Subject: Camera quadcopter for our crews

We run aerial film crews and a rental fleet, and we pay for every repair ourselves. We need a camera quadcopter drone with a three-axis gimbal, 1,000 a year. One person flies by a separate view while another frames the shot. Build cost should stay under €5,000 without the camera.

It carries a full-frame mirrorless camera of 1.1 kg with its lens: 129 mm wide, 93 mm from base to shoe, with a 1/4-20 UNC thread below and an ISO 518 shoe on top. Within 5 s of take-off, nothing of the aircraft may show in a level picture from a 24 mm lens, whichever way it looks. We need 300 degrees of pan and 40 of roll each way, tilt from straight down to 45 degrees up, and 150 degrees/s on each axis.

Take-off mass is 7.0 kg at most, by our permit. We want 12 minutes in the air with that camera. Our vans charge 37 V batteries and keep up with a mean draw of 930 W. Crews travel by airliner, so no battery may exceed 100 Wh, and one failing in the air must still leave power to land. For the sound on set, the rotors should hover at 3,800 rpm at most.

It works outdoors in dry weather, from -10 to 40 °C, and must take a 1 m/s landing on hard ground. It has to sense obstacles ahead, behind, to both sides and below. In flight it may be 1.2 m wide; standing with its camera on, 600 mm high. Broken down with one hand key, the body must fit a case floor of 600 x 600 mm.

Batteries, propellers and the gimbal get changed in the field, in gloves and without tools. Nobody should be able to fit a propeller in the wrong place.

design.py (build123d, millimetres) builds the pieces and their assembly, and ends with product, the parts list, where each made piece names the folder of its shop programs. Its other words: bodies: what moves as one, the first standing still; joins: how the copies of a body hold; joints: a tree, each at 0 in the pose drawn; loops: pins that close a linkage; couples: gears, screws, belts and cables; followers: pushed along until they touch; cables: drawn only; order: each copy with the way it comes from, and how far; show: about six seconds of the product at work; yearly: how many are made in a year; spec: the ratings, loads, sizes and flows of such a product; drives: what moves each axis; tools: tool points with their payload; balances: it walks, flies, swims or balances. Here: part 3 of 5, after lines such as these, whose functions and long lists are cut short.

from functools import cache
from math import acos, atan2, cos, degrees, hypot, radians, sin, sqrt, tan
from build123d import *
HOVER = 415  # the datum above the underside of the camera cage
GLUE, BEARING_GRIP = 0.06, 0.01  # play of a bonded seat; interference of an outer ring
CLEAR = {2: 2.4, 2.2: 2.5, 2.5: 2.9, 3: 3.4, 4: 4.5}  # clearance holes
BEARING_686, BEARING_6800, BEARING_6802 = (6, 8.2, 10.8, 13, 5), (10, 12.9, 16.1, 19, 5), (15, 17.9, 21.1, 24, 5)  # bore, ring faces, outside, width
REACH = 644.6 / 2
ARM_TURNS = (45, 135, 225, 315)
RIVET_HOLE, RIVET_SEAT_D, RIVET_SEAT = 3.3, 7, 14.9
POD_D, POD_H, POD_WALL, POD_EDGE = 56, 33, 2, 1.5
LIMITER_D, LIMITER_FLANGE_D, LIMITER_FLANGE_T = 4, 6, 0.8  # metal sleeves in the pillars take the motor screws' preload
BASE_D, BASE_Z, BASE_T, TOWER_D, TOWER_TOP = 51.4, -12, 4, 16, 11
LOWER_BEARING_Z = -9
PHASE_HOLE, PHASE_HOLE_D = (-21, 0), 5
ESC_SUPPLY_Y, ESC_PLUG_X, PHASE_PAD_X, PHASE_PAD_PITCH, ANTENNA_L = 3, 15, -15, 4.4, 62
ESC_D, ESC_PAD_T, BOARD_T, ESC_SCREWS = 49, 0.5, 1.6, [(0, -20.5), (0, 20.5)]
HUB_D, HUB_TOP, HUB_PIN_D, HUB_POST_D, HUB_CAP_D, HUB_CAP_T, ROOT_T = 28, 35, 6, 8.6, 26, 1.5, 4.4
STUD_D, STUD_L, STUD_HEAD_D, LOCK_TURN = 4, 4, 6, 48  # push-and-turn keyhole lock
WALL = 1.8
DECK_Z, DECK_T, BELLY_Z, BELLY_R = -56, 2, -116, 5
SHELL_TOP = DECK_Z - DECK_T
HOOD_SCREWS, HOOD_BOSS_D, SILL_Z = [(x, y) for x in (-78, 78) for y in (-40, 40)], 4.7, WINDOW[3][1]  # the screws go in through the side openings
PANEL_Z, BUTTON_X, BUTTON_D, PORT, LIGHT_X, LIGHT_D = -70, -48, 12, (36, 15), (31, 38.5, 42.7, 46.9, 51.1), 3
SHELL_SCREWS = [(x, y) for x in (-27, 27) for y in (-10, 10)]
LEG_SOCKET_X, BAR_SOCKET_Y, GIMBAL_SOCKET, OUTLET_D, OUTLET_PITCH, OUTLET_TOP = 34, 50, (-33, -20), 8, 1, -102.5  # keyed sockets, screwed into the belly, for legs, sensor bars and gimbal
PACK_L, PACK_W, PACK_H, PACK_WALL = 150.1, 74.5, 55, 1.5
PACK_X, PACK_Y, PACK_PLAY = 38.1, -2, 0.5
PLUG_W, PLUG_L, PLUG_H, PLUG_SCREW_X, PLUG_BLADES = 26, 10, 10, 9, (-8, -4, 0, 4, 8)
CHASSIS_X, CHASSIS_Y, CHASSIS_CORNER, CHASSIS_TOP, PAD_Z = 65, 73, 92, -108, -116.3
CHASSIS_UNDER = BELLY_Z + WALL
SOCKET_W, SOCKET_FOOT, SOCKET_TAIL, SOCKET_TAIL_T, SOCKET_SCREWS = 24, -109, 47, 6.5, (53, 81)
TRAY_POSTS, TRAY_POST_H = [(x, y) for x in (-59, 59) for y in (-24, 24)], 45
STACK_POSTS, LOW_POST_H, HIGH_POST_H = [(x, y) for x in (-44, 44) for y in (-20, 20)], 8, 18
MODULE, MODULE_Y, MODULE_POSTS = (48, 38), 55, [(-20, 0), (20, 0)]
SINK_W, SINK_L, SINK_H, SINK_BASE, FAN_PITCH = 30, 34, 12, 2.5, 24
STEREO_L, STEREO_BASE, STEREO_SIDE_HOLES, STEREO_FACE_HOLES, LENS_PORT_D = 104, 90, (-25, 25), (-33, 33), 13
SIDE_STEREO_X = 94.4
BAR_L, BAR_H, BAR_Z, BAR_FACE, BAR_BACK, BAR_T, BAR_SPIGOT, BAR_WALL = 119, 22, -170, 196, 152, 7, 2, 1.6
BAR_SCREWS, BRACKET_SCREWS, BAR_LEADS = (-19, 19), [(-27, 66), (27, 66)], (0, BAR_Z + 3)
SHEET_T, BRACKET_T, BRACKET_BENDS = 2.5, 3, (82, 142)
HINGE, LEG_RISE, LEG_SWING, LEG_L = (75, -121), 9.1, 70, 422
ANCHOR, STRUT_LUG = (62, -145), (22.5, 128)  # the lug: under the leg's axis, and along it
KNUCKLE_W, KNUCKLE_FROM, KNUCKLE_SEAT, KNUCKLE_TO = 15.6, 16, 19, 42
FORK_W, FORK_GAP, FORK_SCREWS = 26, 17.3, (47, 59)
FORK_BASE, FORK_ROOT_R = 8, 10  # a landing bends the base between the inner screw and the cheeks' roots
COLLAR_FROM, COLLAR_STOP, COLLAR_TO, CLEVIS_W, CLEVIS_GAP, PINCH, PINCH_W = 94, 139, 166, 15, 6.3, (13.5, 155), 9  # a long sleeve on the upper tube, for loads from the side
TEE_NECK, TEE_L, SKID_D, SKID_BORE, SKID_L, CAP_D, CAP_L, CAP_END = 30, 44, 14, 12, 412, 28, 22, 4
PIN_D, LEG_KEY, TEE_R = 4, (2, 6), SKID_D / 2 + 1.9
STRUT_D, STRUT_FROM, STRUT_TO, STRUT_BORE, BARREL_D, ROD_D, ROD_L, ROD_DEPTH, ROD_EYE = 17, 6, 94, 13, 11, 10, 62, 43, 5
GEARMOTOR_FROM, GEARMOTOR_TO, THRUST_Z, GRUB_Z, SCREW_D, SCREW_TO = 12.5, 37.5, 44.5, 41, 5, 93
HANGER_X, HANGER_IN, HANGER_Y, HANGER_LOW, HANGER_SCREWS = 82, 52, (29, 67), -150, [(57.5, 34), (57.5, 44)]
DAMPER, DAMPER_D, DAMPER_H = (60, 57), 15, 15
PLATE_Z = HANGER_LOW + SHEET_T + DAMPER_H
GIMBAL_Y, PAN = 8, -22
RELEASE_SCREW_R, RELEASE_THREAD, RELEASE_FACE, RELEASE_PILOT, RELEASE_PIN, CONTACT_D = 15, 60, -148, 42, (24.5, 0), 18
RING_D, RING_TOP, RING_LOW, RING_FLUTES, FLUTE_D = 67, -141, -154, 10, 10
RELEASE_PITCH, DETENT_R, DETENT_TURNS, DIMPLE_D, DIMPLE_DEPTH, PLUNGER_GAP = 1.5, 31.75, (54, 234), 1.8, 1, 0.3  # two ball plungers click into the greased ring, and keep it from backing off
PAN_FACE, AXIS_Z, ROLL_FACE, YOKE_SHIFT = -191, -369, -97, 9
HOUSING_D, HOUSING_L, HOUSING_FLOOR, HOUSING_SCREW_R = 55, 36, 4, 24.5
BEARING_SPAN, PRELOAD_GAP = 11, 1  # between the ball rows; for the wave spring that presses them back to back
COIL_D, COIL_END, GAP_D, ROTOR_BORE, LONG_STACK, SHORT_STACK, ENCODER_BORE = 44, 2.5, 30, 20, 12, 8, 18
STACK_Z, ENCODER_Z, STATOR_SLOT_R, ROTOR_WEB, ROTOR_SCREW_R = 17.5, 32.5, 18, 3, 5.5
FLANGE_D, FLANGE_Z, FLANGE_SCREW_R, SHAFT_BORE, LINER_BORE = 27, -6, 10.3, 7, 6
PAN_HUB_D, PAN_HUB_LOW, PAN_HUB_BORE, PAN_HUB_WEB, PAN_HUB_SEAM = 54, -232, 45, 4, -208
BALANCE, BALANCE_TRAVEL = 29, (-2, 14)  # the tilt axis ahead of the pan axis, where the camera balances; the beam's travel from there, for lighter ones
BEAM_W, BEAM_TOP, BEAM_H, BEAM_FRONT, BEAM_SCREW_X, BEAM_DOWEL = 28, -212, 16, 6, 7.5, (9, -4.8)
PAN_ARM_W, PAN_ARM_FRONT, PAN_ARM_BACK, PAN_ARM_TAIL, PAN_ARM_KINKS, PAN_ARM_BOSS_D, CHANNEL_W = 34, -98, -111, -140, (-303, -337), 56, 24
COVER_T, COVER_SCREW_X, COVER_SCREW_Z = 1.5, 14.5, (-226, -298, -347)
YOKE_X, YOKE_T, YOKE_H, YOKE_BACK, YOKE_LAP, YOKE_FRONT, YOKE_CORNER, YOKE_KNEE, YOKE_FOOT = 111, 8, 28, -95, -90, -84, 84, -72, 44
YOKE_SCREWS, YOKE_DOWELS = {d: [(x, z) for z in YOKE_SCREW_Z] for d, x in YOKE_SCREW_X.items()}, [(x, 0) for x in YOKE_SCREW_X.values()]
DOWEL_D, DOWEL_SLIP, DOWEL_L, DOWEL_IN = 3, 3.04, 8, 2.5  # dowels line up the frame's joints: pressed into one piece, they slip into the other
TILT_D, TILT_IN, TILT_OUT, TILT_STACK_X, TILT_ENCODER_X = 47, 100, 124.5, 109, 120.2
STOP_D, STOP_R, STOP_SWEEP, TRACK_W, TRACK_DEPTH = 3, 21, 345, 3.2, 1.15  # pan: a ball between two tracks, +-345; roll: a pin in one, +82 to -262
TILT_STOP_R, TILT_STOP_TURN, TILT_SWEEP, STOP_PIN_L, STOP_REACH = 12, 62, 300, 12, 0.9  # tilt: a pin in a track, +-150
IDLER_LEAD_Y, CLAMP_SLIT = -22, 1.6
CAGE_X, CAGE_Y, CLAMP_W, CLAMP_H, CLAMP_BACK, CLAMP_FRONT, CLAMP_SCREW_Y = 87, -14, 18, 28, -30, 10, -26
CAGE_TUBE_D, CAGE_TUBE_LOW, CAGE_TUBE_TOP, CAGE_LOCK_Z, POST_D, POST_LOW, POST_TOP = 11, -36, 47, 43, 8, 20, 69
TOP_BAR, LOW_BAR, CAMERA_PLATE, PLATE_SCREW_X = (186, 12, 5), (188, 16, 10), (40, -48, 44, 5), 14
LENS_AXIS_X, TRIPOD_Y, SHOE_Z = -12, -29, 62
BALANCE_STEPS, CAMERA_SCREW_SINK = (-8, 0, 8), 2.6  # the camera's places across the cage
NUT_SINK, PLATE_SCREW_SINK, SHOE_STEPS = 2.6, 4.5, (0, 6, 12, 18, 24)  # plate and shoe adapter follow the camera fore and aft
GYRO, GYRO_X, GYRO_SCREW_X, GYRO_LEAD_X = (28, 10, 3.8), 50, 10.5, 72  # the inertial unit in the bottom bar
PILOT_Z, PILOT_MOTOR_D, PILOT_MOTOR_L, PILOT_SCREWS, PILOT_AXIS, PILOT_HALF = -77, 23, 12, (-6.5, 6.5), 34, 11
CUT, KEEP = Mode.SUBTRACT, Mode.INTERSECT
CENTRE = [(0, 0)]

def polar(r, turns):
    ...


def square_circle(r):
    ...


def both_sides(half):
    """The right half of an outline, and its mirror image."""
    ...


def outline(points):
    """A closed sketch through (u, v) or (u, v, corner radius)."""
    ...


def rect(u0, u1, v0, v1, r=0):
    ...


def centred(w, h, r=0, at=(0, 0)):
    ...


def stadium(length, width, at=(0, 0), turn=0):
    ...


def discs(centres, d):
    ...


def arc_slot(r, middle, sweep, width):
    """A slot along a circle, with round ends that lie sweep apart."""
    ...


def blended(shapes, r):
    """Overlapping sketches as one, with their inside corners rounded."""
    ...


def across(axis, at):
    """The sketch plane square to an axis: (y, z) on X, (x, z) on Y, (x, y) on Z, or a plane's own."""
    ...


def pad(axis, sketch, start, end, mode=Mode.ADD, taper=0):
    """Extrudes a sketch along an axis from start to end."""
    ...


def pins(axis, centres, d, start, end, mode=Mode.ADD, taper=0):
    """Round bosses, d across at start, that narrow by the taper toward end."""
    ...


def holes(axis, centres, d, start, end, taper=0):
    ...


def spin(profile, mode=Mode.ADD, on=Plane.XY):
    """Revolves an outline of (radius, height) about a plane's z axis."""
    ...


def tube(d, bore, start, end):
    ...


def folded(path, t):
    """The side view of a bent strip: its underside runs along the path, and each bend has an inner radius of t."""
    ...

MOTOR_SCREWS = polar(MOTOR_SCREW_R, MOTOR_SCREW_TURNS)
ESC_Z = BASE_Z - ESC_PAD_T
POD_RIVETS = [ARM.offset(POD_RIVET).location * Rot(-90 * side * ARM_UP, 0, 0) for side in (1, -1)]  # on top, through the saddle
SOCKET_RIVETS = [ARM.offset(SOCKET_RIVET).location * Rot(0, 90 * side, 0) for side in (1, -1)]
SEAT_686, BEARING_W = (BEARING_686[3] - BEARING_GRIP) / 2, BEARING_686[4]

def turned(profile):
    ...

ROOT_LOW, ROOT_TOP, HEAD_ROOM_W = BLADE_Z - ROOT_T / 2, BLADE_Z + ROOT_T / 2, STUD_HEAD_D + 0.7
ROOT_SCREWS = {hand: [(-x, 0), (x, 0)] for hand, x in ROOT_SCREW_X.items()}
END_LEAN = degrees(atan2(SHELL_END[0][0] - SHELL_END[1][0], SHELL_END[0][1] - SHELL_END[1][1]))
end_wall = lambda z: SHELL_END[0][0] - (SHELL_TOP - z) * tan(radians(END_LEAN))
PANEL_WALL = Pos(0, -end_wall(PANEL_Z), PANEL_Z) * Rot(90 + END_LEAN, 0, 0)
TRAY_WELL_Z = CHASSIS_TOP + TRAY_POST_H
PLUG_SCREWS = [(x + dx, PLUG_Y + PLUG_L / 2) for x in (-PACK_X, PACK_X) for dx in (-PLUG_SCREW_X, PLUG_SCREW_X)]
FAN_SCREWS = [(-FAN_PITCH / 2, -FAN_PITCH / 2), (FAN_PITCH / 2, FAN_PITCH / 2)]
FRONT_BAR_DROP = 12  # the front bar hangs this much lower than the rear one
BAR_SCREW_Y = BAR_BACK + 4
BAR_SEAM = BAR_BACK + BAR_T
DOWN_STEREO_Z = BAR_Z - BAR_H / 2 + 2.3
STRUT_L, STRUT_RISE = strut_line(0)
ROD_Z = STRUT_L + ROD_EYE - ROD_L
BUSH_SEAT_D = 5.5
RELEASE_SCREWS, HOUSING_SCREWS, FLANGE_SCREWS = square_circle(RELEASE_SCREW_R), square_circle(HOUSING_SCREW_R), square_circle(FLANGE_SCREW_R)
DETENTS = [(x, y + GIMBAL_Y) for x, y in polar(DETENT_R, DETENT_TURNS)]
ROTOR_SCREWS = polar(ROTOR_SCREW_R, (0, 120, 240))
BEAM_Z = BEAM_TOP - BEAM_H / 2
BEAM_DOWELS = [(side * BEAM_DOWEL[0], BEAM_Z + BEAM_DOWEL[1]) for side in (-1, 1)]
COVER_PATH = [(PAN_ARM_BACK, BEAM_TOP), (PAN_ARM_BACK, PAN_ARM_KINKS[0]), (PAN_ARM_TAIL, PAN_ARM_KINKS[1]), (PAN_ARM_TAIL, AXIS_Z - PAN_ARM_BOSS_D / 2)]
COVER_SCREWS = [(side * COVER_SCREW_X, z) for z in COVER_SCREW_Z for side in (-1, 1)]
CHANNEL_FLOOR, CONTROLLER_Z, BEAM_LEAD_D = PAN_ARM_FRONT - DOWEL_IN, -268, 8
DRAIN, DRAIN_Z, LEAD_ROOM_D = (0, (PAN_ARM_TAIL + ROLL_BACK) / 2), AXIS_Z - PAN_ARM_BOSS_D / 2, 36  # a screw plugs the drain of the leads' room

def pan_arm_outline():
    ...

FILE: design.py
def make_pan_arm_cover():
    with BuildPart() as cover:
        pad("X", folded(COVER_PATH[::-1], COVER_T), -PAN_ARM_BOSS_D, PAN_ARM_BOSS_D)
        pad("Y", pan_arm_outline(), PAN_ARM_TAIL - 5, PAN_ARM_FRONT, KEEP)
        holes("Y", COVER_SCREWS, CLEAR[2], PAN_ARM_TAIL - 5, PAN_ARM_FRONT)
    return cover.part


# ---------------------------------------------------------------- yoke and cage, about the middle of the tilt axis
YOKE_SEAT = ROLL_FACE - FLANGE_Z
YOKE_SLOPE = (YOKE_X - YOKE_CORNER) / (YOKE_KNEE - YOKE_BACK)
SEAT_6800, SEAT_6800_LIP, IDLER_IN = BEARING_6800[3] - BEARING_GRIP, 16.5, YOKE_X - YOKE_T
ROLL_STOP, TILT_STOP = (STOP_R - YOKE_SHIFT, 0), polar(TILT_STOP_R, [TILT_STOP_TURN])[0]
TOP_BAR_HOLES = [-CAGE_X, *[LENS_AXIS_X + step for step in BALANCE_STEPS], CAGE_X]
ALL_YOKE_SCREWS = {d: [(side * x, z) for side in (-1, 1) for x, z in places] for d, places in YOKE_SCREWS.items()}
ALL_YOKE_DOWELS = [(side * x, z) for side in (-1, 1) for x, z in YOKE_DOWELS]
YOKE_POCKETS = [(4 - YOKE_FOOT, -YOKE_SHIFT - 18), (STOP_R - YOKE_SHIFT + 4, YOKE_FOOT - 4)]


def make_yoke_bar():
    roll, end = [(-YOKE_SHIFT, 0)], YOKE_CORNER + 4 * YOKE_SLOPE
    screws = [(x - YOKE_SHIFT, z) for x, z in FLANGE_SCREWS]
    with BuildPart() as bar:
        pad("Y", blended([centred(2 * end, YOKE_H), discs(roll, FLANGE_D + 7)], 8), YOKE_BACK, YOKE_FRONT)
        pad("Z", outline(both_sides([(YOKE_CORNER, YOKE_BACK), (end, YOKE_BACK + 4), (end, YOKE_LAP), (YOKE_FOOT - 0.2, YOKE_LAP), (YOKE_FOOT - 0.2, YOKE_FRONT)])), -YOKE_H, YOKE_H, KEEP)
        holes("Y", roll, FLANGE_D + 0.04, YOKE_BACK, YOKE_SEAT)
        holes("Y", roll, SHAFT_BORE + 2, YOKE_BACK, YOKE_FRONT)
        holes("Y", screws, CLEAR[2.5], YOKE_BACK, YOKE_FRONT)
        holes("Y", screws, 5, YOKE_SEAT + 4, YOKE_FRONT)
        for d, places in ALL_YOKE_SCREWS.items():
            holes("Y", places, CLEAR[d], YOKE_BACK, YOKE_LAP)
        holes("Y", [ROLL_STOP], STOP_D, YOKE_BACK, YOKE_FRONT)
        holes("Y", ALL_YOKE_DOWELS, DOWEL_SLIP, YOKE_LAP, YOKE_LAP - DOWEL_IN - 0.2)
        holes("Y", ALL_YOKE_DOWELS, DOWEL_D - 0.2, YOKE_LAP, YOKE_LAP - DOWEL_IN - 0.8)
        for x0, x1 in YOKE_POCKETS:
            pad("Y", rect(x0, x1, 3 - YOKE_H / 2, YOKE_H / 2 - 3, 5.5), YOKE_FRONT, YOKE_BACK + 2.5, CUT)
    return bar.part


def yoke_arm(side, head_d):
    """What both arms of the yoke share: the foot, the slanted corner and the straight, with a channel for the leads."""
    toe = YOKE_CORNER + (YOKE_LAP - YOKE_BACK) * YOKE_SLOPE
    plan = [(YOKE_FOOT, YOKE_LAP), (toe, YOKE_LAP), (YOKE_X, YOKE_KNEE, 2), (YOKE_X, 0), (IDLER_IN, 0), (IDLER_IN, YOKE_KNEE + 0.5, 6), (toe - 1.5, YOKE_FRONT, 6), (YOKE_FOOT, YOKE_FRONT)]
    pad("Z", outline([(side * p[0], *p[1:]) for p in plan]), -YOKE_H / 2, YOKE_H / 2)
    pad("X", rect(YOKE_KNEE + 9, -head_d / 2 - 3, 4 - YOKE_H / 2, YOKE_H / 2 - 4, 4.2), side * IDLER_IN, side * (YOKE_X - 2), CUT)
    for d, places in YOKE_SCREWS.items():
        holes("Y", [(side * x, z) for x, z in places], d, YOKE_LAP, YOKE_FRONT)
    holes("Y", [(side * x, z) for x, z in YOKE_DOWELS], DOWEL_D, YOKE_LAP, YOKE_FRONT)


def make_tilt_motor_arm():
    with BuildPart() as arm:
        yoke_arm(-1, TILT_D)
        pins("X", CENTRE, TILT_D, -TILT_IN, -TILT_OUT)
        pad("X", blended([discs(CENTRE, TILT_D), rect(-TILT_D / 2 - 2.9, 0, -YOKE_H / 2, YOKE_H / 2)], 5.5), -IDLER_IN, -YOKE_X)
        holes("X", CENTRE, SEAT_6800_LIP, -TILT_IN, -TILT_OUT)
        holes("X", CENTRE, SEAT_6800, -TILT_IN - 1, -TILT_OUT)
        holes("X", CENTRE, COIL_D - 2, -TILT_IN - 5.5, -TILT_OUT)
        holes("X", CENTRE, COIL_D + GLUE, -TILT_STACK_X, -TILT_OUT)
        pad("X", stadium(18, 6.4, (-TILT_D / 2, 0)), -TILT_IN, 2 - YOKE_X, CUT)  # the leads' way in
        pad("X", arc_slot(TILT_STOP_R, TILT_STOP_TURN, TILT_SWEEP, TRACK_W), -TILT_IN, -TILT_IN - TRACK_DEPTH, CUT)
    return arm.part


def make_idler_arm():
    with BuildPart() as arm:
        yoke_arm(1, YOKE_H)
        pins("X", CENTRE, YOKE_H, IDLER_IN, YOKE_X)
        holes("X", CENTRE, SEAT_6800_LIP, IDLER_IN, YOKE_X)
        holes("X", CENTRE, SEAT_6800, IDLER_IN + 1, YOKE_X)
        holes("X", [(IDLER_LEAD_Y, 0)], 5, IDLER_IN, YOKE_X)
    return arm.part


TRUNNION_END = CAGE_X - CLAMP_W / 2
TILT_SHAFT = [(0, TRUNNION_END), (4.6, TRUNNION_END), (5, TRUNNION_END + 0.4), (5, TILT_IN + 6), (6.2, TILT_IN + 6), (6.2, TILT_STACK_X - 1.5), (ROTOR_BORE / 2 + 1, TILT_STACK_X - 1.5), (ROTOR_BORE / 2 + 1, TILT_STACK_X),
              ((ROTOR_BORE - GLUE) / 2, TILT_STACK_X), ((ROTOR_BORE - GLUE) / 2, TILT_ENCODER_X), ((ENCODER_BORE - GLUE) / 2, TILT_ENCODER_X), ((ENCODER_BORE - GLUE) / 2, TILT_ENCODER_X + 2.5), (0, TILT_ENCODER_X + 2.5)]
IDLER_SHAFT = [(3, TRUNNION_END), (4.6, TRUNNION_END), (5, TRUNNION_END + 0.4), (5, IDLER_IN + 6), (6.3, IDLER_IN + 6), (6.3, YOKE_X - 0.8), (6, YOKE_X - 0.5), (3, YOKE_X - 0.5)]
TILT_LID = [(0, TILT_OUT), (COIL_D / 2 - 1.5, TILT_OUT), (COIL_D / 2 - 1.5, TILT_OUT - 1.5), (COIL_D / 2, TILT_OUT - 1.5), (COIL_D / 2, TILT_OUT), (TILT_D / 2, TILT_OUT), (TILT_D / 2, TILT_OUT + 0.7), (TILT_D / 2 - 0.8, TILT_OUT + 1.5), (0, TILT_OUT + 1.5)]
TRUNNION_FLAT = 4.4
CAGE_TUBE = [(2, CAGE_TUBE_LOW), (CAGE_TUBE_D / 2 - 0.4, CAGE_TUBE_LOW), (CAGE_TUBE_D / 2 - 0.02, CAGE_TUBE_LOW + 0.4), (CAGE_TUBE_D / 2 - 0.02, CAGE_TUBE_TOP - 12), (7, CAGE_TUBE_TOP - 8), (7, CAGE_TUBE_TOP - 0.6), (6.4, CAGE_TUBE_TOP),
             (POST_D / 2, CAGE_TUBE_TOP), (POST_D / 2, 5), (0, 5), (0, CAGE_TUBE_LOW + 13), (2, CAGE_TUBE_LOW + 13)]
CAGE_POST = [(0, POST_LOW), (POST_D / 2 - 0.5, POST_LOW), (POST_D / 2 - 0.025, POST_LOW + 0.5), (POST_D / 2 - 0.025, POST_TOP), (1.5, POST_TOP), (1.5, POST_TOP - 9), (0, POST_TOP - 9)]
CAMERA_Z = CAGE_TUBE_LOW + CAMERA_PLATE[3]


def trunnion(profile):
    with BuildPart() as shaft:
        spin(profile)
        pad("Y", centred(12, 10, at=(0, CAGE_X)), TRUNNION_FLAT, 6, CUT)
    return shaft.part


def make_tilt_shaft():
    return trunnion(TILT_SHAFT)


def make_idler_shaft():
    return trunnion(IDLER_SHAFT)


def make_tilt_lid():
    return turned(TILT_LID)


def make_cage_clamp():
    w = CLAMP_W / 2
    with BuildPart() as clamp:
        pad("Z", rect(-w, w, CLAMP_BACK, CLAMP_FRONT, 2), -CLAMP_H / 2, CLAMP_H / 2)
        holes("Z", [(0, CAGE_Y)], CAGE_TUBE_D, -CLAMP_H, CLAMP_H)
        pad("Z", rect(-CLAMP_SLIT / 2, CLAMP_SLIT / 2, CLAMP_BACK, CAGE_Y), -CLAMP_H, CLAMP_H, CUT)
        holes("X", CENTRE, BEARING_6800[0], -w, w)
        holes("Y", CENTRE, 3, 0, CLAMP_FRONT)
        holes("X", [(CLAMP_SCREW_Y, 0)], CLEAR[3], -w, 0)  # the head is outside, where a key reaches it with the camera on and tilted
        holes("X", [(CLAMP_SCREW_Y, 0)], 3, 0, w)
        holes("X", [TILT_STOP], STOP_D, -w, w)
    return clamp.part


def make_cage_tube():
    with BuildPart() as cage_tube:
        spin(CAGE_TUBE)
        holes("Y", [(0, CAGE_LOCK_Z)], 3, 0, 8)
    return cage_tube.part


def make_cage_post():
    return turned(CAGE_POST)


def make_top_bar():
    length, width, t = TOP_BAR
    with BuildPart() as bar:
        pad("Z", stadium(length, width), 0, t)
        holes("Z", [(x, 0) for x in TOP_BAR_HOLES], CLEAR[3] + 0.2, 0, t)
    return bar.part


def make_bottom_bar():
    length, width, t = LOW_BAR
    ends, middle = [(x, 0) for x in (-CAGE_X, CAGE_X)], [(LENS_AXIS_X + x + step, 0) for x in (-PLATE_SCREW_X, PLATE_SCREW_X) for step in BALANCE_STEPS]
    with BuildPart() as bar:
        pad("Z", centred(length, width, 4), -t, 0)
        holes("Z", ends, CLEAR[4], -t, 0)
        holes("Z", ends, 8.5, -t, -t + 4)
        holes("Z", middle, CLEAR[3], -t, 0)
        holes("Z", middle, 6.5, -t, -t + PLATE_SCREW_SINK)
        for x0, x1 in ((8 - CAGE_X, middle[0][0] - 6), (middle[-1][0] + 6, CAGE_X - 8)):
            pad("Z", rect(x0, x1, 2 - width / 2, width / 2 - 2, 4.2), -t, -2, CUT)
        holes("Z", [(GYRO_X + x, 0) for x in (-GYRO_SCREW_X, GYRO_SCREW_X)], 2, -t, 0)
        holes("Z", [(GYRO_LEAD_X, 0)], 5, -t, 0)
    return bar.part


def make_camera_plate():
    width, back, front, t = CAMERA_PLATE
    with BuildPart() as plate:
        pad("Z", rect(-width / 2, width / 2, back, front, 5), 0, t)
        pad("Z", stadium(front - back - 10, 6.8, (0, (back + front) / 2), 90), 0, t, CUT)  # for the 1/4-20 UNC camera screw
        pad("Z", stadium(front - back - 4.4, 12.4, (0, (back + front) / 2), 90), 0, CAMERA_SCREW_SINK, CUT)  # its head passes over the bar
        for x in (-PLATE_SCREW_X, PLATE_SCREW_X):  # it slides on two screws, whose nuts can't turn in these channels
            pad("Z", stadium(front - back - 12, CLEAR[3], (x, (back + front) / 2), 90), 0, t, CUT)
            pad("Z", stadium(front - back - 7, 5.7, (x, (back + front) / 2), 90), t - NUT_SINK, t, CUT)
    return plate.part


def make_shoe_adapter():
    with BuildPart() as adapter:
        pad("Z", centred(18.6, 18, 1), SHOE_Z - 3.55, SHOE_Z - 1.55)  # ISO 518
        pad("Z", rect(-6, 6, -9, SHOE_STEPS[-1] + 5, 2), SHOE_Z - 1.55, POST_TOP)
        pad("Z", rect(-7, 7, 9, SHOE_STEPS[-1] + 6), SHOE_Z - 1.55, SHOE_Z + 0.5, CUT)
        holes("Z", [(0, y) for y in SHOE_STEPS], 3, SHOE_Z - 3.55, POST_TOP)
    return adapter.part


# ---------------------------------------------------------------- pilot camera: y points ahead from the nose wall
PILOT_SIDE = PILOT_HALF + PILOT_MOTOR_L
PILOT_PATH = [(-10, PILOT_MOTOR_L), (PILOT_SIDE + COVER_T, PILOT_MOTOR_L), (PILOT_SIDE + COVER_T, PILOT_AXIS + 10)]


def make_pilot_yoke():
    with BuildPart() as yoke:
        pad("Z", folded(PILOT_PATH, COVER_T), -8, 8)
        holes("Y", [(x, 0) for x in PILOT_SCREWS], CLEAR[2], PILOT_MOTOR_L, PILOT_MOTOR_L + COVER_T)
        holes("Y", CENTRE, 5, PILOT_MOTOR_L, PILOT_MOTOR_L + COVER_T)
        holes("X", [(PILOT_AXIS + y, 0) for y in PILOT_SCREWS], CLEAR[2], PILOT_SIDE, PILOT_SIDE + COVER_T)
        holes("X", [(PILOT_AXIS, 0)], 5, PILOT_SIDE, PILOT_SIDE + COVER_T)
    return yoke.part


# ---------------------------------------------------------------- bought parts
HEADS = {"ISO4762": {2: (3.8, 2, 1.5), 2.5: (4.5, 2.5, 2), 3: (5.5, 3, 2.5)}, "ISO7380": {2.5: (4.7, 1.4, 1.5), 3: (5.7, 1.65, 2), 4: (7.6, 2.2, 2.5)}, "ISO7045": {2: (4, 1.6, 1.3)}, "TAPPING": {2.2: (4.2, 1.8, 1.3)}}


def hexagon(flats):
    return outline(polar(flats / sqrt(3), range(0, 360, 60)))


@cache
def make_screw(standard, d, length):
    head, high, key = HEADS[standard][d]
    crown = [(head / 2, 0.9 * high), (0.45 * head, high)] if standard == "ISO4762" else [(head / 2, 0.3 * high), (0.42 * head, 0.7 * high), (0.27 * head, high)]
    with BuildPart() as screw:
        spin([(0, -length), (0.38 * d, -length), (d / 2, 0.12 * d - length), (d / 2, 0), (head / 2, 0), *crown, (0, high)])
        pad("Z", hexagon(key), 0.45 * high, high, CUT)
    return screw.part


def make_set_screw(d, length):
    with BuildPart() as screw:
        spin([(0, -length), (0.38 * d, -length), (d / 2, 0.12 * d - length), (d / 2, 0), (0, 0)])
        pad("Z", hexagon(d / 2 - 0.1), -1.1, 0, CUT)
    return screw.part


def make_headed_screw(d, length, head_d, head_h):
    with BuildPart() as screw:
        spin([(0, -length), (0.4 * d, -length), (d / 2, 0.1 * d - length), (d / 2, 0), (head_d / 2, 0, 0.4), (head_d / 2, head_h, 0.4), (0, head_h)])
    return screw.part


def make_shoulder_screw():
    with BuildPart() as screw:
        pins("Z", CENTRE, 3, -4, 0)
        pins("Z", CENTRE, STUD_D, 0, STUD_L)
        pins("Z", CENTRE, STUD_HEAD_D, STUD_L, STUD_L + 3)
        pad("Z", hexagon(2), STUD_L + 1.2, STUD_L + 3, CUT)
    return screw.part


def make_wave_spring(outside, bore, t, height):
    """Three waves, as fitted."""
    wave = lambda d, turn: (*polar(d / 2, [turn])[0], (height - t) * (1 + cos(radians(3 * turn))) / 2)
    section = lambda turn: Wire.make_polygon([Vector(wave(d, turn)) + Vector(0, 0, z) for d, z in ((bore, 0), (outside, 0), (outside, t), (bore, t))])
    with BuildPart() as spring:
        add([Solid.make_loft([section(start + turn) for turn in range(0, 121, 10)]) for start in (0, 120, 240)])
    return spring.part


def make_grommet(hole, bore, length):
    """A flanged rubber bush for leads, 3% over its hole."""
    r = 1.03 * hole / 2
    return turned([(bore / 2, -length), (r, -length), (r, 0), (hole / 2 + 0.6, 0), (hole / 2 + 0.6, 0.8), (bore / 2, 0.8)])


def make_lock_nut():
    with BuildPart() as nut:
        pad("Z", hexagon(5.5), 0, 2.4)
        pins("Z", CENTRE, 5.2, 2.4, 4)
        holes("Z", CENTRE, 3, 0, 4)
    return nut.part


def make_standoff(length):
    with BuildPart() as standoff:
        pad("Z", hexagon(5.5), 0, length)
        pins("Z", CENTRE, 3, -5.5, 0)
        holes("Z", CENTRE, 3, length - 6.5, length)
    return standoff.part


def make_e_clip(groove, outside, t):
    with BuildPart() as clip:
        add(tube(outside, groove, 0, t))
        pad("Z", rect(0, outside, -0.42 * groove, 0.42 * groove), 0, t, CUT)
    return clip.part


def make_rings(sizes):  # balls and shields go with the outer ring
    bore, inner, outer, d, width = sizes
    with BuildPart() as ring:
        spin([(inner / 2 + 0.05, 0.3), (outer / 2, 0.3), (outer / 2, 0), (d / 2, 0), (d / 2, width), (outer / 2, width), (outer / 2, width - 0.3), (inner / 2 + 0.05, width - 0.3)])
    return tube(inner, bore, 0, width), ring.part


def make_flanged_bush():
    with BuildPart() as bush:
        spin([(PIN_D / 2 + 0.01, 0.75), (4.75, 0.75), (4.75, 0), (BUSH_SEAT_D / 2, 0), (BUSH_SEAT_D / 2, -5.25), (PIN_D / 2 + 0.01, -5.25)])
    return bush.part


def make_block(w, l, h, r=0):
    with BuildPart() as block:
        pad("Z", centred(w, l, r), 0, h)
    return block.part


def make_antenna():
    with BuildPart() as antenna:
        pins("Z", CENTRE, 9, 0, 30)
        pins("Z", CENTRE, 4, 30, ANTENNA_L)
    return antenna.part


CELLS_L, CELLS_END = 126, 62


def make_cell_stack():
    floor, middle = PACK_WALL + 2.5, (0, CELLS_END - CELLS_L / 2)
    with BuildPart() as cells:
        pad("Z", centred(66, CELLS_L, 2, middle), floor, floor + 22)
        pad("Z", centred(48, CELLS_L, 2, middle), floor + 22, floor + 37)
        pad("Z", centred(34, 110, 2), floor + 37, floor + 42)
    return cells.part


def make_battery_socket():
    with BuildPart() as socket:
        pad("Z", rect(-PLUG_W / 2, PLUG_W / 2, -PLUG_L, 0), PACK_WALL, PLUG_H)
        for x in PLUG_BLADES:
            pad("Y", centred(1, 5.4, at=(x, 5.7)), -7.5, 0, CUT)
    return socket.part


def make_battery_plug():
    with BuildPart() as plug:
        pad("Z", rect(-PLUG_W / 2, PLUG_W / 2, 0, PLUG_L), 0, PLUG_H)
        for x in PLUG_BLADES:
            pad("Y", centred(1, 5, at=(x, 5.7)), -7, 0)
        holes("Z", [(x, PLUG_L / 2) for x in (-PLUG_SCREW_X, PLUG_SCREW_X)], 2, 0, 5)
    return plug.part


def make_module(lid_h):
    """A screened module on its carrier board."""
    with BuildPart() as module:
        pad("Z", centred(*MODULE, 2), 0, BOARD_T)
        pad("Z", centred(SINK_W, SINK_L, 1), BOARD_T, BOARD_T + lid_h)
        holes("Z", MODULE_POSTS, 3.2, 0, BOARD_T)
    return module.part


def make_fan():
    with BuildPart() as fan:
        pad("Z", centred(30, 30, 2.5), 0, 10)
        holes("Z", CENTRE, 27.6, 0, 10)
        pins("Z", CENTRE, 16, 0.5, 9.5)
        for turn in range(0, 360, 60):
            pad(Plane.YZ.rotated((0, 0, turn + 15)), outline([(-2.5, 1), (-1.7, 1), (2.5, 9), (1.7, 9)]), 7, 14.1)
        holes("Z", square_circle(FAN_PITCH / sqrt(2)), 3.2, 0, 10)
    return fan.part


def make_stereo_module():
    """Looks along z from z = 0; the downward rangefinder has the same case."""
    lenses = [(x, 0) for x in (-STEREO_BASE / 2, STEREO_BASE / 2)]
    with BuildPart() as module:
        pad("Z", stadium(STEREO_L, 14), -14, -6)
        pins("Z", lenses, 11, -6, 0)
        holes("Z", lenses, 8, 0, -0.6, 60)
        holes("Y", [(x, -10) for x in STEREO_SIDE_HOLES], CLEAR[2.2], -7, 7)
        holes("Y", [(x, -10) for x in STEREO_SIDE_HOLES], 4.8, -7, 5)
        holes("Z", [(x, 0) for x in STEREO_FACE_HOLES], CLEAR[2.2], -14, -6)
        holes("Z", [(x, 0) for x in STEREO_FACE_HOLES], 4.8, -14, -8)
    return module.part


def make_rangefinder():
    with BuildPart() as unit:
        pad("Z", centred(16, 14, 1), -6, 0)
        pins("Z", CENTRE, 7.6, 0, WALL - 0.2)
    return unit.part


def make_gearmotor_case():
    with BuildPart() as case:
        pins("Z", CENTRE, STRUT_BORE - GLUE, GEARMOTOR_FROM, GEARMOTOR_TO)
        holes("Z", CENTRE, 3.05, GEARMOTOR_TO - 4, GEARMOTOR_TO)
    return case.part


def make_gearmotor_shaft():
    with BuildPart() as shaft:
        pins("Z", CENTRE, 2.99, GEARMOTOR_TO - 3.9, THRUST_Z + 0.5)
        pad("Z", rect(1, 2, -2, 2), GEARMOTOR_TO + 1, THRUST_Z + 1, CUT)
    return shaft.part


def make_limit_switch():
    with BuildPart() as switch:
        pad("Z", rect(-STRUT_D / 2 - 2, -STRUT_D / 2 + 1, -2.5, 2.5), -3.5, 3.5)
        holes("Z", CENTRE, STRUT_D + GLUE, -4, 4)
    return switch.part

def make_damper():
    with BuildPart() as damper:
        r = DAMPER_D / 2
        spin([(2, 0), (r, 0), (r, 2), (r - 1.5, 5), (r, DAMPER_H / 2), (r - 1.5, DAMPER_H - 5), (r, DAMPER_H - 2), (r, DAMPER_H), (2, DAMPER_H), (2, DAMPER_H - 4.5), (0, DAMPER_H - 4.5), (0, 4.5), (2, 4.5)])
    return damper.part


def make_dowel(length):
    return turned([(0, 0), (1.2, 0), (1.5, 0.3), (1.5, length - 0.3), (1.2, length), (0, length)])


def make_ball():
    with BuildPart() as ball:
        Sphere(STOP_D / 2)
    return ball.part


def make_contact_block(h):
    return turned([(0, 0), (CONTACT_D / 2, 0), (CONTACT_D / 2, h), (0, h)])


def make_encoder_reader():
    with BuildPart() as reader:
        add(tube(COIL_D, 24, 0, 1.6))
        pad("Z", rect(11.4, 16, -2.5, 2.5), 1.6, 2.5)
        holes("Z", [(-17, 0)], 4, 0, 1.6)
    return reader.part


def make_pilot_motor(start, end, boss):
    with BuildPart() as half:
        pins("Z", CENTRE, PILOT_MOTOR_D, start, end)
        pins("Z", CENTRE, 7, *boss)
        holes("Z", CENTRE, 4, 0, PILOT_MOTOR_L)
        holes("Z", [(x, 0) for x in PILOT_SCREWS], 2, *((0, 4) if start == 0 else (end - 4, end)))
    return half.part


def make_pilot_camera():
    with BuildPart() as camera:
        pad("X", centred(22, 22, 7), -PILOT_HALF, PILOT_HALF)
        pins("Y", CENTRE, 14, 10, 16)
        holes("X", [(y, 0) for y in PILOT_SCREWS], CLEAR[2], -PILOT_HALF, PILOT_HALF)
        holes("X", [(y, 0) for y in PILOT_SCREWS], 4.6, -PILOT_HALF, PILOT_HALF - 2)
    return camera.part


def make_camera():  # body and lens are one solid
    """A full-frame mirrorless camera, 129 wide, standing on z = 0."""
    back, top, x, shoe = -44, 73, LENS_AXIS_X, SHOE_Z - CAMERA_Z
    with BuildPart() as camera:
        pad("Z", outline([(-64, back, 4), (64, back, 4), (64, 24, 12), (34, 24, 12), (34, 0), (-64, 0, 6)]), 0, top)
        pad("Y", outline([(x - 25, top), (x + 25, top), (x + 15, shoe, 3), (x - 15, shoe, 3)]), back, -2)
        pad("Y", centred(32, 20, 6, (x, top + 3)), back - 4, back)  # eyecup
        pad("Y", rect(-58, 22, 5, 56, 2), back - 4, back)  # screen
        pad("Y", rect(-52, 16, 10, 51), back - 4, back - 3.5, CUT)
        pins("Z", [(27, -22)], 20, top, top + 9)  # dials
        pins("Z", [(51, -30)], 18, top, top + 5)
        pins("Z", [(49, 10)], 11, top, top + 3)
        pins("Y", [(40, 26)], 20, back - 2, back)
        pins("Y", [(-53, 63), (-41, 63), (22, 64), (36, 64), (52, 62), (32, 48), (32, 9), (48, 9)], 6, back - 1.5, back)  # buttons
        for side in (-1, 1):
            pad("X", centred(8, 9, 2, (-20, top - 3)), side * 63, side * 68)  # strap lugs
        spin([(0, 0), (30, 0), (30, 8), (33, 12), (33, 30), (34, 31), (34, 58), (33, 59), (33, 70), (35, 73), (35, 85), (32, 85), (28, 80), (0, 83)], on=Plane((x, 0, 36), z_dir=(0, 1, 0)))  # lens
        holes("Z", [(x, TRIPOD_Y)], 6.35, 0, 7)  # 1/4-20 UNC
        pad("Y", centred(18.8, 2.1, at=(x, shoe - 2.55)), back, CAGE_Y + 9, CUT)  # accessory shoe, ISO 518
        pad("Y", centred(12.6, 3, at=(x, shoe - 1)), back, CAGE_Y + 9, CUT)
    return camera.part


def make_gyro():
    with BuildPart() as unit:
        pad("Z", centred(*GYRO[:2], 1), -GYRO[2], 0)
        holes("Z", [(x, 0) for x in (-GYRO_SCREW_X, GYRO_SCREW_X)], 2.2, -GYRO[2], 0)
    return unit.part


def make_plain_nut():
    with BuildPart() as nut:
        pad("Z", Rot(0, 0, 30) * hexagon(5.5), 0, 2.4)
        holes("Z", CENTRE, 3, 0, 2.4)
    return nut.part


def make_limiter():
    r, flange, length = LIMITER_D / 2, LIMITER_FLANGE_D / 2, POD_H + BASE_Z
    return turned([(1.35, 0), (flange, 0), (flange, LIMITER_FLANGE_T), (r, LIMITER_FLANGE_T), (r, length - 0.2), (r - 0.2, length), (1.35, length)])


BLIND_RIVET_D = 3.2  # body diameter
BLIND_RIVET_GRIP = 2.5  # stack that it is drawn set in
BLIND_RIVET_HEAD = 6.7  # head diameter
BLIND_RIVET_RIM = 0.45  # thickness of the head's rim, over the sheet
BLIND_RIVET_CROWN = 1.3  # height of the head over the sheet
BLIND_RIVET_SINK = 0.0  # depth of the 120 degree countersink, 0 for a dome head
BLIND_RIVET_BULB = 4.6  # diameter of the set blind end
BLIND_RIVET_MANDREL = 2  # mandrel diameter


def make_blind_rivet_body():
    bore, back = BLIND_RIVET_MANDREL / 2, -BLIND_RIVET_GRIP
    with BuildPart() as body:
        with BuildSketch(Plane.XZ):
            with BuildLine():
                Polyline((BLIND_RIVET_HEAD / 2, BLIND_RIVET_RIM), (BLIND_RIVET_HEAD / 2, 0), (BLIND_RIVET_D / 2, -BLIND_RIVET_SINK), (BLIND_RIVET_D / 2, back))
                Spline((BLIND_RIVET_D / 2, back), (BLIND_RIVET_BULB / 2, back - 0.4 * BLIND_RIVET_D), (0.54 * BLIND_RIVET_D, back - BLIND_RIVET_D), tangents=((1, 0), (-0.2, -1)))  # swollen by the mandrel
                Polyline((0.54 * BLIND_RIVET_D, back - BLIND_RIVET_D), (bore, back - BLIND_RIVET_D), (bore, BLIND_RIVET_CROWN))
                ThreePointArc((bore, BLIND_RIVET_CROWN), (0.32 * BLIND_RIVET_HEAD, BLIND_RIVET_RIM + 0.72 * (BLIND_RIVET_CROWN - BLIND_RIVET_RIM)), (BLIND_RIVET_HEAD / 2, BLIND_RIVET_RIM))
            make_face()
        revolve(axis=Axis.Z)
    return body.part


def make_blind_rivet_mandrel():
    top, tail = 0.3 * BLIND_RIVET_CROWN, -BLIND_RIVET_GRIP - BLIND_RIVET_D
    with BuildPart() as mandrel:
        with Locations((0, 0, (top + tail) / 2)):
            Cylinder(BLIND_RIVET_MANDREL / 2, top - tail)  # broken off inside the head
        with Locations((0, 0, tail - 0.2 * BLIND_RIVET_D)):
            Cylinder(0.46 * BLIND_RIVET_D, 0.4 * BLIND_RIVET_D)
        fillet(mandrel.edges().group_by(Axis.Z)[0], 0.25 * BLIND_RIVET_D)
    return mandrel.part


BALL_PLUNGER_D = 5  # thread, M
BALL_PLUNGER_L = 12  # body length, without the nose
BALL_PLUNGER_NOSE = 3  # ball diameter
BALL_PLUNGER_S = 0.9  # stroke; the nose stands out as far
BALL_PLUNGER_SLOT = 0.8  # screwdriver slot's width; 0 with a hexagon socket
BALL_PLUNGER_HEX = 0  # hexagon socket across flats; 0 with a slot
BALL_PLUNGER_DEEP = 0.9  # depth of the slot or socket


def make_ball_plunger_body():
    r = BALL_PLUNGER_NOSE / 2
    lip = 0.12 * r
    mouth = sqrt(r * r - max(0, r - BALL_PLUNGER_S - lip) ** 2) + 0.02
    with BuildPart() as body:
        with Locations((0, 0, -BALL_PLUNGER_L / 2)):
            Cylinder(BALL_PLUNGER_D / 2, BALL_PLUNGER_L)
        chamfer(body.edges().filter_by(GeomType.CIRCLE), 0.08 * BALL_PLUNGER_D)
        with Locations((0, 0, -lip / 2)):
            Cylinder(mouth, lip, mode=Mode.SUBTRACT)  # rolled in, keeps the ball
        with Locations((0, 0, -lip - 0.3 * BALL_PLUNGER_L)):
            Cylinder(r + 0.05, 0.6 * BALL_PLUNGER_L, mode=Mode.SUBTRACT)  # room for the spring
        if BALL_PLUNGER_SLOT:
            with Locations((0, 0, BALL_PLUNGER_DEEP / 2 - BALL_PLUNGER_L)):
                Box(2 * BALL_PLUNGER_D, BALL_PLUNGER_SLOT, BALL_PLUNGER_DEEP, mode=Mode.SUBTRACT)
        else:
            with BuildSketch(Plane.XY.offset(-BALL_PLUNGER_L)):
                RegularPolygon(BALL_PLUNGER_HEX / 2, 6, major_radius=False)
            extrude(amount=BALL_PLUNGER_DEEP, mode=Mode.SUBTRACT)
    return body.part


def make_ball_plunger_ball():
    with BuildPart() as ball:
        with Locations((0, 0, BALL_PLUNGER_S - BALL_PLUNGER_NOSE / 2)):
            Sphere(BALL_PLUNGER_NOSE / 2)
    return ball.part


PLUG_FACE, PLUG_PIN_D, BOOT_Z, BOOT_L, STRAIGHT_PLUG_L = BELLY_Z - 0.5, 5.5, -122.3, 8, 12


def make_belly_socket():
    with BuildPart() as socket:
        pins("Z", CENTRE, OUTLET_D, PLUG_FACE, OUTLET_TOP)
        pad("Z", hexagon(10), CHASSIS_TOP, CHASSIS_TOP + 1.5)
        holes("Z", CENTRE, PLUG_PIN_D, PLUG_FACE, PLUG_FACE + 6)
    return socket.part


def make_belly_plug(angled):
    with BuildPart() as plug:
        pins("Z", CENTRE, PLUG_PIN_D + 0.02, PLUG_FACE, PLUG_FACE + 5.5)
        pins("Z", CENTRE, OUTLET_D + 1, PLUG_FACE, BOOT_Z - 3.5 if angled else PLUG_FACE - STRAIGHT_PLUG_L)
        if angled:
            pins("Y", [(0, BOOT_Z)], 5.4, 0, BOOT_L)
    return plug.part


# ---------------------------------------------------------------- where everything stands
AIR = Pos(0, 0, HOVER)
CORNERS = [AIR * Rot(0, 0, turn) for turn in ARM_TURNS]
PODS = [corner * Pos(REACH, 0, 0) for corner in CORNERS]
ROTOR_NAMES, HANDS = ("front right rotor", "front left rotor", "rear left rotor", "rear right rotor"), (1, -1, 1, -1)
SIDES, SIDE_NAMES = [AIR, AIR * Rot(0, 0, 180)], ("right", "left")  # also nose and tail
BARS = [SIDES[0] * Pos(0, 0, -FRONT_BAR_DROP), SIDES[1]]
PACKS = [AIR * Pos(x, PACK_Y, DECK_Z) for x in (-PACK_X, PACK_X)]
PANEL = AIR * PANEL_WALL
LEGS = [side * Pos(HINGE[0], 0, HINGE[1]) * Rot(0, 90 - LEG_RISE, 0) for side in SIDES]
SKIDS = [leg * Pos(0, 0, LEG_L) for leg in LEGS]
STRUTS = [side * Pos(ANCHOR[0], 0, ANCHOR[1]) * Rot(0, 90 - STRUT_RISE, 0) for side in SIDES]
RODS = [strut * Pos(0, 0, ROD_Z) for strut in STRUTS]
DAMPERS = [(sx * DAMPER[0], sy * DAMPER[1]) for sx in (-1, 1) for sy in (-1, 1)]
MOUNT = AIR * Pos(0, GIMBAL_Y, 0)
GIMBAL_PLUG = AIR * Pos(*GIMBAL_SOCKET, 0) * Rot(0, 0, -90)
PANNED = MOUNT * Rot(0, 0, PAN)
HUNG = PANNED * Pos(0, BALANCE, 0)
PAN_MOTOR, ROLL_MOTOR = PANNED * Pos(0, 0, PAN_FACE), HUNG * Pos(0, ROLL_FACE, AXIS_Z) * Rot(90, 0, 0)
MOTOR_CASES, MOTOR_SHAFTS = [MOUNT * Pos(0, 0, PAN_FACE), ROLL_MOTOR], [PAN_MOTOR, ROLL_MOTOR]
YOKE = HUNG * Pos(YOKE_SHIFT, 0, AXIS_Z)
TILT_MOTOR, IDLER = YOKE * Rot(0, -90, 0), YOKE * Rot(0, 90, 0)
CLAMPS = [YOKE * Pos(-CAGE_X, 0, 0), YOKE * Pos(CAGE_X, 0, 0) * Rot(0, 180, 0)]
CAGE_SIDES = [YOKE * Pos(x, CAGE_Y, 0) for x in (-CAGE_X, CAGE_X)]
NOSE = AIR * Pos(0, end_wall(PILOT_Z), PILOT_Z) * Rot(-END_LEAN, 0, 0)
PILOT_MOTORS = [NOSE * Rot(-90, 0, 0), NOSE * Pos(PILOT_SIDE, PILOT_AXIS, 0) * Rot(90, 0, 0) * Rot(0, -90, 0)]
POWER_Z = CHASSIS_TOP + LOW_POST_H
FLIGHT_Z = POWER_Z + BOARD_T + HIGH_POST_H
VISION, RADIO = AIR * Pos(0, -MODULE_Y, POWER_Z), AIR * Pos(0, MODULE_Y, POWER_Z)
SINK_Z = BOARD_T + 3
STEREO_AHEAD = Pos(0, BAR_FACE - 0.6, BAR_Z) * Rot(-90, 0, 0)
STEREO_DOWN = Pos(0, BAR_SEAM + BAR_SPIGOT + 7, DOWN_STEREO_Z) * Rot(180, 0, 0)
STEREO_SIDE = Pos(SIDE_STEREO_X, 0, PANEL_Z) * Rot(90, 0, 0) * Rot(0, 90, 0)
STEREOS = [*[bar * STEREO_AHEAD for bar in BARS], *[side * STEREO_SIDE for side in SIDES], BARS[1] * STEREO_DOWN]


def seats(frames, axis, centres, level, head=1):
    """Places for screws or pins whose heads lie at level, on that side along the axis."""
    normal = Vector(*{"X": (1, 0, 0), "Y": (0, 1, 0), "Z": (0, 0, 1)}[axis]) * head
    return [frame * Plane(across(axis, level).from_local_coords(c), z_dir=normal).location for frame in frames for c in centres]


# name: standard, diameter, length, places
# Machine screws, set screws and lock studs carry a nylon locking patch (DIN 267-28); those with a short grip take liquid thread lock
SCREWS = {
    "Motor screw": ("ISO4762", 2.5, 25, seats(PODS, "Z", MOTOR_SCREWS, -POD_H, -1)),
    "Shaft screw, thread lock": ("ISO7380", 4, 6, seats(PODS, "Z", CENTRE, LOWER_BEARING_Z, -1)),
    "Controller screw": ("ISO7045", 2, 6, seats(PODS, "Z", ESC_SCREWS, ESC_Z - BOARD_T, -1)),
    "Root screw": ("ISO7380", 3, 12, [place for pod, hand in zip(PODS, HANDS) for place in seats([pod], "Z", ROOT_SCREWS[hand], ROOT_TOP + HUB_CAP_T)]),
    "Socket screw, thread lock": ("ISO7380", 4, 8, seats(CORNERS, "Z", [(s, 0) for s in SOCKET_SCREWS], CHASSIS_UNDER + 2.4, -1)),
    "Board screw": ("ISO7380", 3, 6, seats([AIR], "Z", STACK_POSTS, FLIGHT_Z + BOARD_T) + seats([VISION, RADIO], "Z", MODULE_POSTS, BOARD_T)),
    "Fan screw": ("ISO7380", 3, 16, seats([VISION], "Z", FAN_SCREWS, SINK_Z + SINK_H + 10)),
    "Plug screw": ("ISO7045", 2, 6, seats([AIR], "Z", PLUG_SCREWS, SHELL_TOP, -1)),
    "Tray screw": ("ISO7380", 3, 8, seats([AIR], "Z", TRAY_POSTS, TRAY_WELL_Z + DECK_T)),
    "Hood screw": ("TAPPING", 2.2, 13, seats([AIR], "Z", HOOD_SCREWS, SILL_Z)),
    "Stereo screw": ("TAPPING", 2.2, 6.5, seats(STEREOS[:2], "Z", [(x, 0) for x in STEREO_FACE_HOLES], -8, -1) + seats(STEREOS[2:4], "Y", [(x, -10) for x in STEREO_SIDE_HOLES], 5, -1)),
    "Down sensor screw": ("ISO7045", 2, 6, seats([bar * STEREO_DOWN for bar in BARS], "Y", [(x, -10) for x in STEREO_SIDE_HOLES], 5, -1)),
    "Shell screw": ("ISO7380", 2.5, 6, seats([AIR], "Z", SHELL_SCREWS, BELLY_Z, -1)),
    "Bar screw": ("ISO7380", 3, 8, seats(BARS, "Z", [(x, BAR_SCREW_Y) for x in BAR_SCREWS], BAR_Z + BAR_H / 2 + BRACKET_T)),
    "Bracket screw": ("ISO7380", 3, 8, seats(SIDES, "Z", BRACKET_SCREWS, PAD_Z - BRACKET_T, -1)),
    "Leg bracket screw": ("ISO7380", 4, 16, seats(SIDES, "Z", [(x, 0) for x in FORK_SCREWS], PAD_Z - FORK_BASE, -1)),
    "Pinch screw": ("ISO7380", 3, 14, seats(LEGS, "Y", [PINCH], -PINCH_W / 2, -1)),
    "Hanger screw": ("ISO7380", 3, 8, seats(SIDES, "Z", [(x, hand * y) for hand in (1, -1) for x, y in HANGER_SCREWS], PAD_Z - SHEET_T, -1)),
    "Damper screw, thread lock": ("ISO7380", 4, 6, seats([AIR], "Z", DAMPERS, PLATE_Z + SHEET_T) + seats([AIR], "Z", DAMPERS, HANGER_LOW, -1)),
    "Release screw": ("ISO4762", 2.5, 8, seats([MOUNT], "Z", RELEASE_SCREWS, PLATE_Z + SHEET_T)),
    "Housing screw": ("ISO4762", 2, 8, seats(MOTOR_CASES, "Z", HOUSING_SCREWS, HOUSING_L + 4)),
    "Flange screw": ("ISO4762", 2.5, 8, seats(MOTOR_SHAFTS, "Z", FLANGE_SCREWS, FLANGE_Z - PAN_HUB_WEB, -1)),
    "Rotor screw": ("ISO4762", 2, 8, seats(MOTOR_SHAFTS, "Z", ROTOR_SCREWS, STACK_Z + ROTOR_WEB)),
    "Beam screw": ("ISO7380", 3, 10, seats([HUNG], "Y", [(x, BEAM_Z) for x in (-BEAM_SCREW_X, BEAM_SCREW_X)], CHANNEL_FLOOR, -1)),
    "Cover screw": ("ISO7045", 2, 6, seats([HUNG], "Y", COVER_SCREWS[:4], PAN_ARM_BACK - COVER_T, -1) + seats([HUNG], "Y", COVER_SCREWS[4:], PAN_ARM_TAIL - COVER_T, -1)),
    "Drain screw": ("ISO7045", 2, 6, seats([HUNG], "Z", [DRAIN], DRAIN_Z, -1)),
    "Yoke screw": ("ISO7380", 3, 10, seats([YOKE], "Y", ALL_YOKE_SCREWS[3], YOKE_BACK, -1)),
    "Inner yoke screw": ("ISO7380", 2.5, 10, seats([YOKE], "Y", ALL_YOKE_SCREWS[2.5], YOKE_BACK, -1)),
    "Clamp screw": ("ISO7380", 3, 16, seats(CLAMPS, "X", [(CLAMP_SCREW_Y, 0)], -CLAMP_W / 2, -1)),
    "Bottom bar screw": ("ISO7380", 4, 12, seats(CAGE_SIDES, "Z", CENTRE, CAGE_TUBE_LOW - LOW_BAR[2] + 4, -1)),
    "Plate screw": ("ISO7380", 3, 10, seats([YOKE], "Z", [(LENS_AXIS_X + x, CAGE_Y) for x in (-PLATE_SCREW_X, PLATE_SCREW_X)], CAGE_TUBE_LOW - LOW_BAR[2] + PLATE_SCREW_SINK, -1)),
    "Gyro screw": ("ISO7045", 2, 6, seats([YOKE], "Z", [(GYRO_X + x, CAGE_Y) for x in (-GYRO_SCREW_X, GYRO_SCREW_X)], CAGE_TUBE_LOW - 2 - GYRO[2], -1)),
    "Top bar screw": ("ISO7380", 3, 10, seats([YOKE], "Z", [(x, CAGE_Y) for x in (-CAGE_X, CAGE_X, LENS_AXIS_X)], POST_TOP + TOP_BAR[2])),
    "Pilot screw": ("ISO7045", 2, 5, seats([NOSE], "Y", [(x, 0) for x in PILOT_SCREWS], -WALL, -1) + seats([NOSE], "Y", [(x, 0) for x in PILOT_SCREWS], PILOT_MOTOR_L + COVER_T)
                    + seats([NOSE], "X", [(PILOT_AXIS + y, 0) for y in PILOT_SCREWS], PILOT_SIDE + COVER_T) + seats([NOSE], "X", [(PILOT_AXIS + y, 0) for y in PILOT_SCREWS], PILOT_HALF - 2, -1)),
}
# name: hole, bore, length, places
GROMMETS = {
    "Motor grommet": (PHASE_HOLE_D, 3.5, BASE_T, seats(PODS, "Z", [PHASE_HOLE], BASE_Z + BASE_T)),
    "Bar grommet": (8, 6, 1.5, seats(BARS, "Y", [BAR_LEADS], BAR_BACK, -1)),
    "Beam grommet": (BEAM_LEAD_D, 6.6, 10.5, seats([HUNG], "Y", [(0, BEAM_Z)], CHANNEL_FLOOR, -1)),
    "Yoke grommet": (SHAFT_BORE + 2, 7.6, YOKE_FRONT - YOKE_SEAT, seats([YOKE], "Y", [(-YOKE_SHIFT, 0)], YOKE_FRONT)),
    "Small grommet": (5, 3.5, COVER_T, seats([NOSE], "Y", CENTRE, PILOT_MOTOR_L + COVER_T) + seats([NOSE], "X", [(PILOT_AXIS, 0)], PILOT_SIDE + COVER_T) + seats([YOKE], "Z", [(GYRO_LEAD_X, CAGE_Y)], CAGE_TUBE_LOW)),
    "Idler grommet": (5, 3.5, 4, seats([YOKE], "X", [(IDLER_LEAD_Y, 0)], YOKE_X)),
}
STOP_PINS = seats([YOKE], "Y", [ROLL_STOP], ROLL_FACE - STOP_REACH) + seats([YOKE], "X", [TILT_STOP], -TILT_IN - STOP_REACH)
RIVETS = [pod * place * Pos(0, 0, RIVET_SEAT) for pod in PODS for place in (*SOCKET_RIVETS, *POD_RIVETS)]
PLUNGERS = seats([AIR], "Z", DETENTS, RING_TOP + PLUNGER_GAP, -1)
PLUNGER_PRESSED = BALL_PLUNGER_S - PLUNGER_GAP - BALL_PLUNGER_NOSE / 2 + sqrt(BALL_PLUNGER_NOSE ** 2 - DIMPLE_D ** 2) / 2
DOWELS = seats([HUNG], "Y", BEAM_DOWELS, CHANNEL_FLOOR) + seats([YOKE], "Y", ALL_YOKE_DOWELS, YOKE_LAP - DOWEL_IN)
HINGE_PINS = seats(SIDES, "Y", [HINGE, ANCHOR], -FORK_W / 2, -1)
STRUT_PINS = seats(LEGS, "Y", [STRUT_LUG], -CLEVIS_W / 2, -1)
PIN_CLIPS = [pin * Pos(0, 0, -grip - 0.72) for group, grip in ((HINGE_PINS, FORK_W), (STRUT_PINS, CLEVIS_W)) for pin in group]
SKID_CAPS = [place for end in (-1, 1) for place in seats(SKIDS, "Y", CENTRE, end * SKID_L / 2, end)]
LEG_BUSHES = [place for leg in LEGS for side in (-1, 1) for place in seats([leg], "Y", CENTRE, side * KNUCKLE_W / 2, side)]
SET_SCREWS = seats(CLAMPS, "Y", CENTRE, TRUNNION_FLAT + 5) + seats(CAGE_SIDES, "Y", [(0, CAGE_LOCK_Z)], POST_D / 2 - 0.025 + 3)
BEARINGS_686 = [*[pod * Pos(0, 0, z) for pod in PODS for z in (TOWER_TOP - BEARING_W, LOWER_BEARING_Z)], *[strut * Pos(0, 0, THRUST_Z) for strut in STRUTS]]
BEARINGS_6802 = [case * Pos(0, 0, k * BEARING_SPAN) for case in MOTOR_CASES for k in (0, 1)]
BEARINGS_6800 = [TILT_MOTOR * Pos(0, 0, TILT_IN + 1), IDLER * Pos(0, 0, IDLER_IN + 1)]
ENCODERS = [*[case * Pos(0, 0, ENCODER_Z) for case in MOTOR_CASES], TILT_MOTOR * Pos(0, 0, TILT_ENCODER_X)]
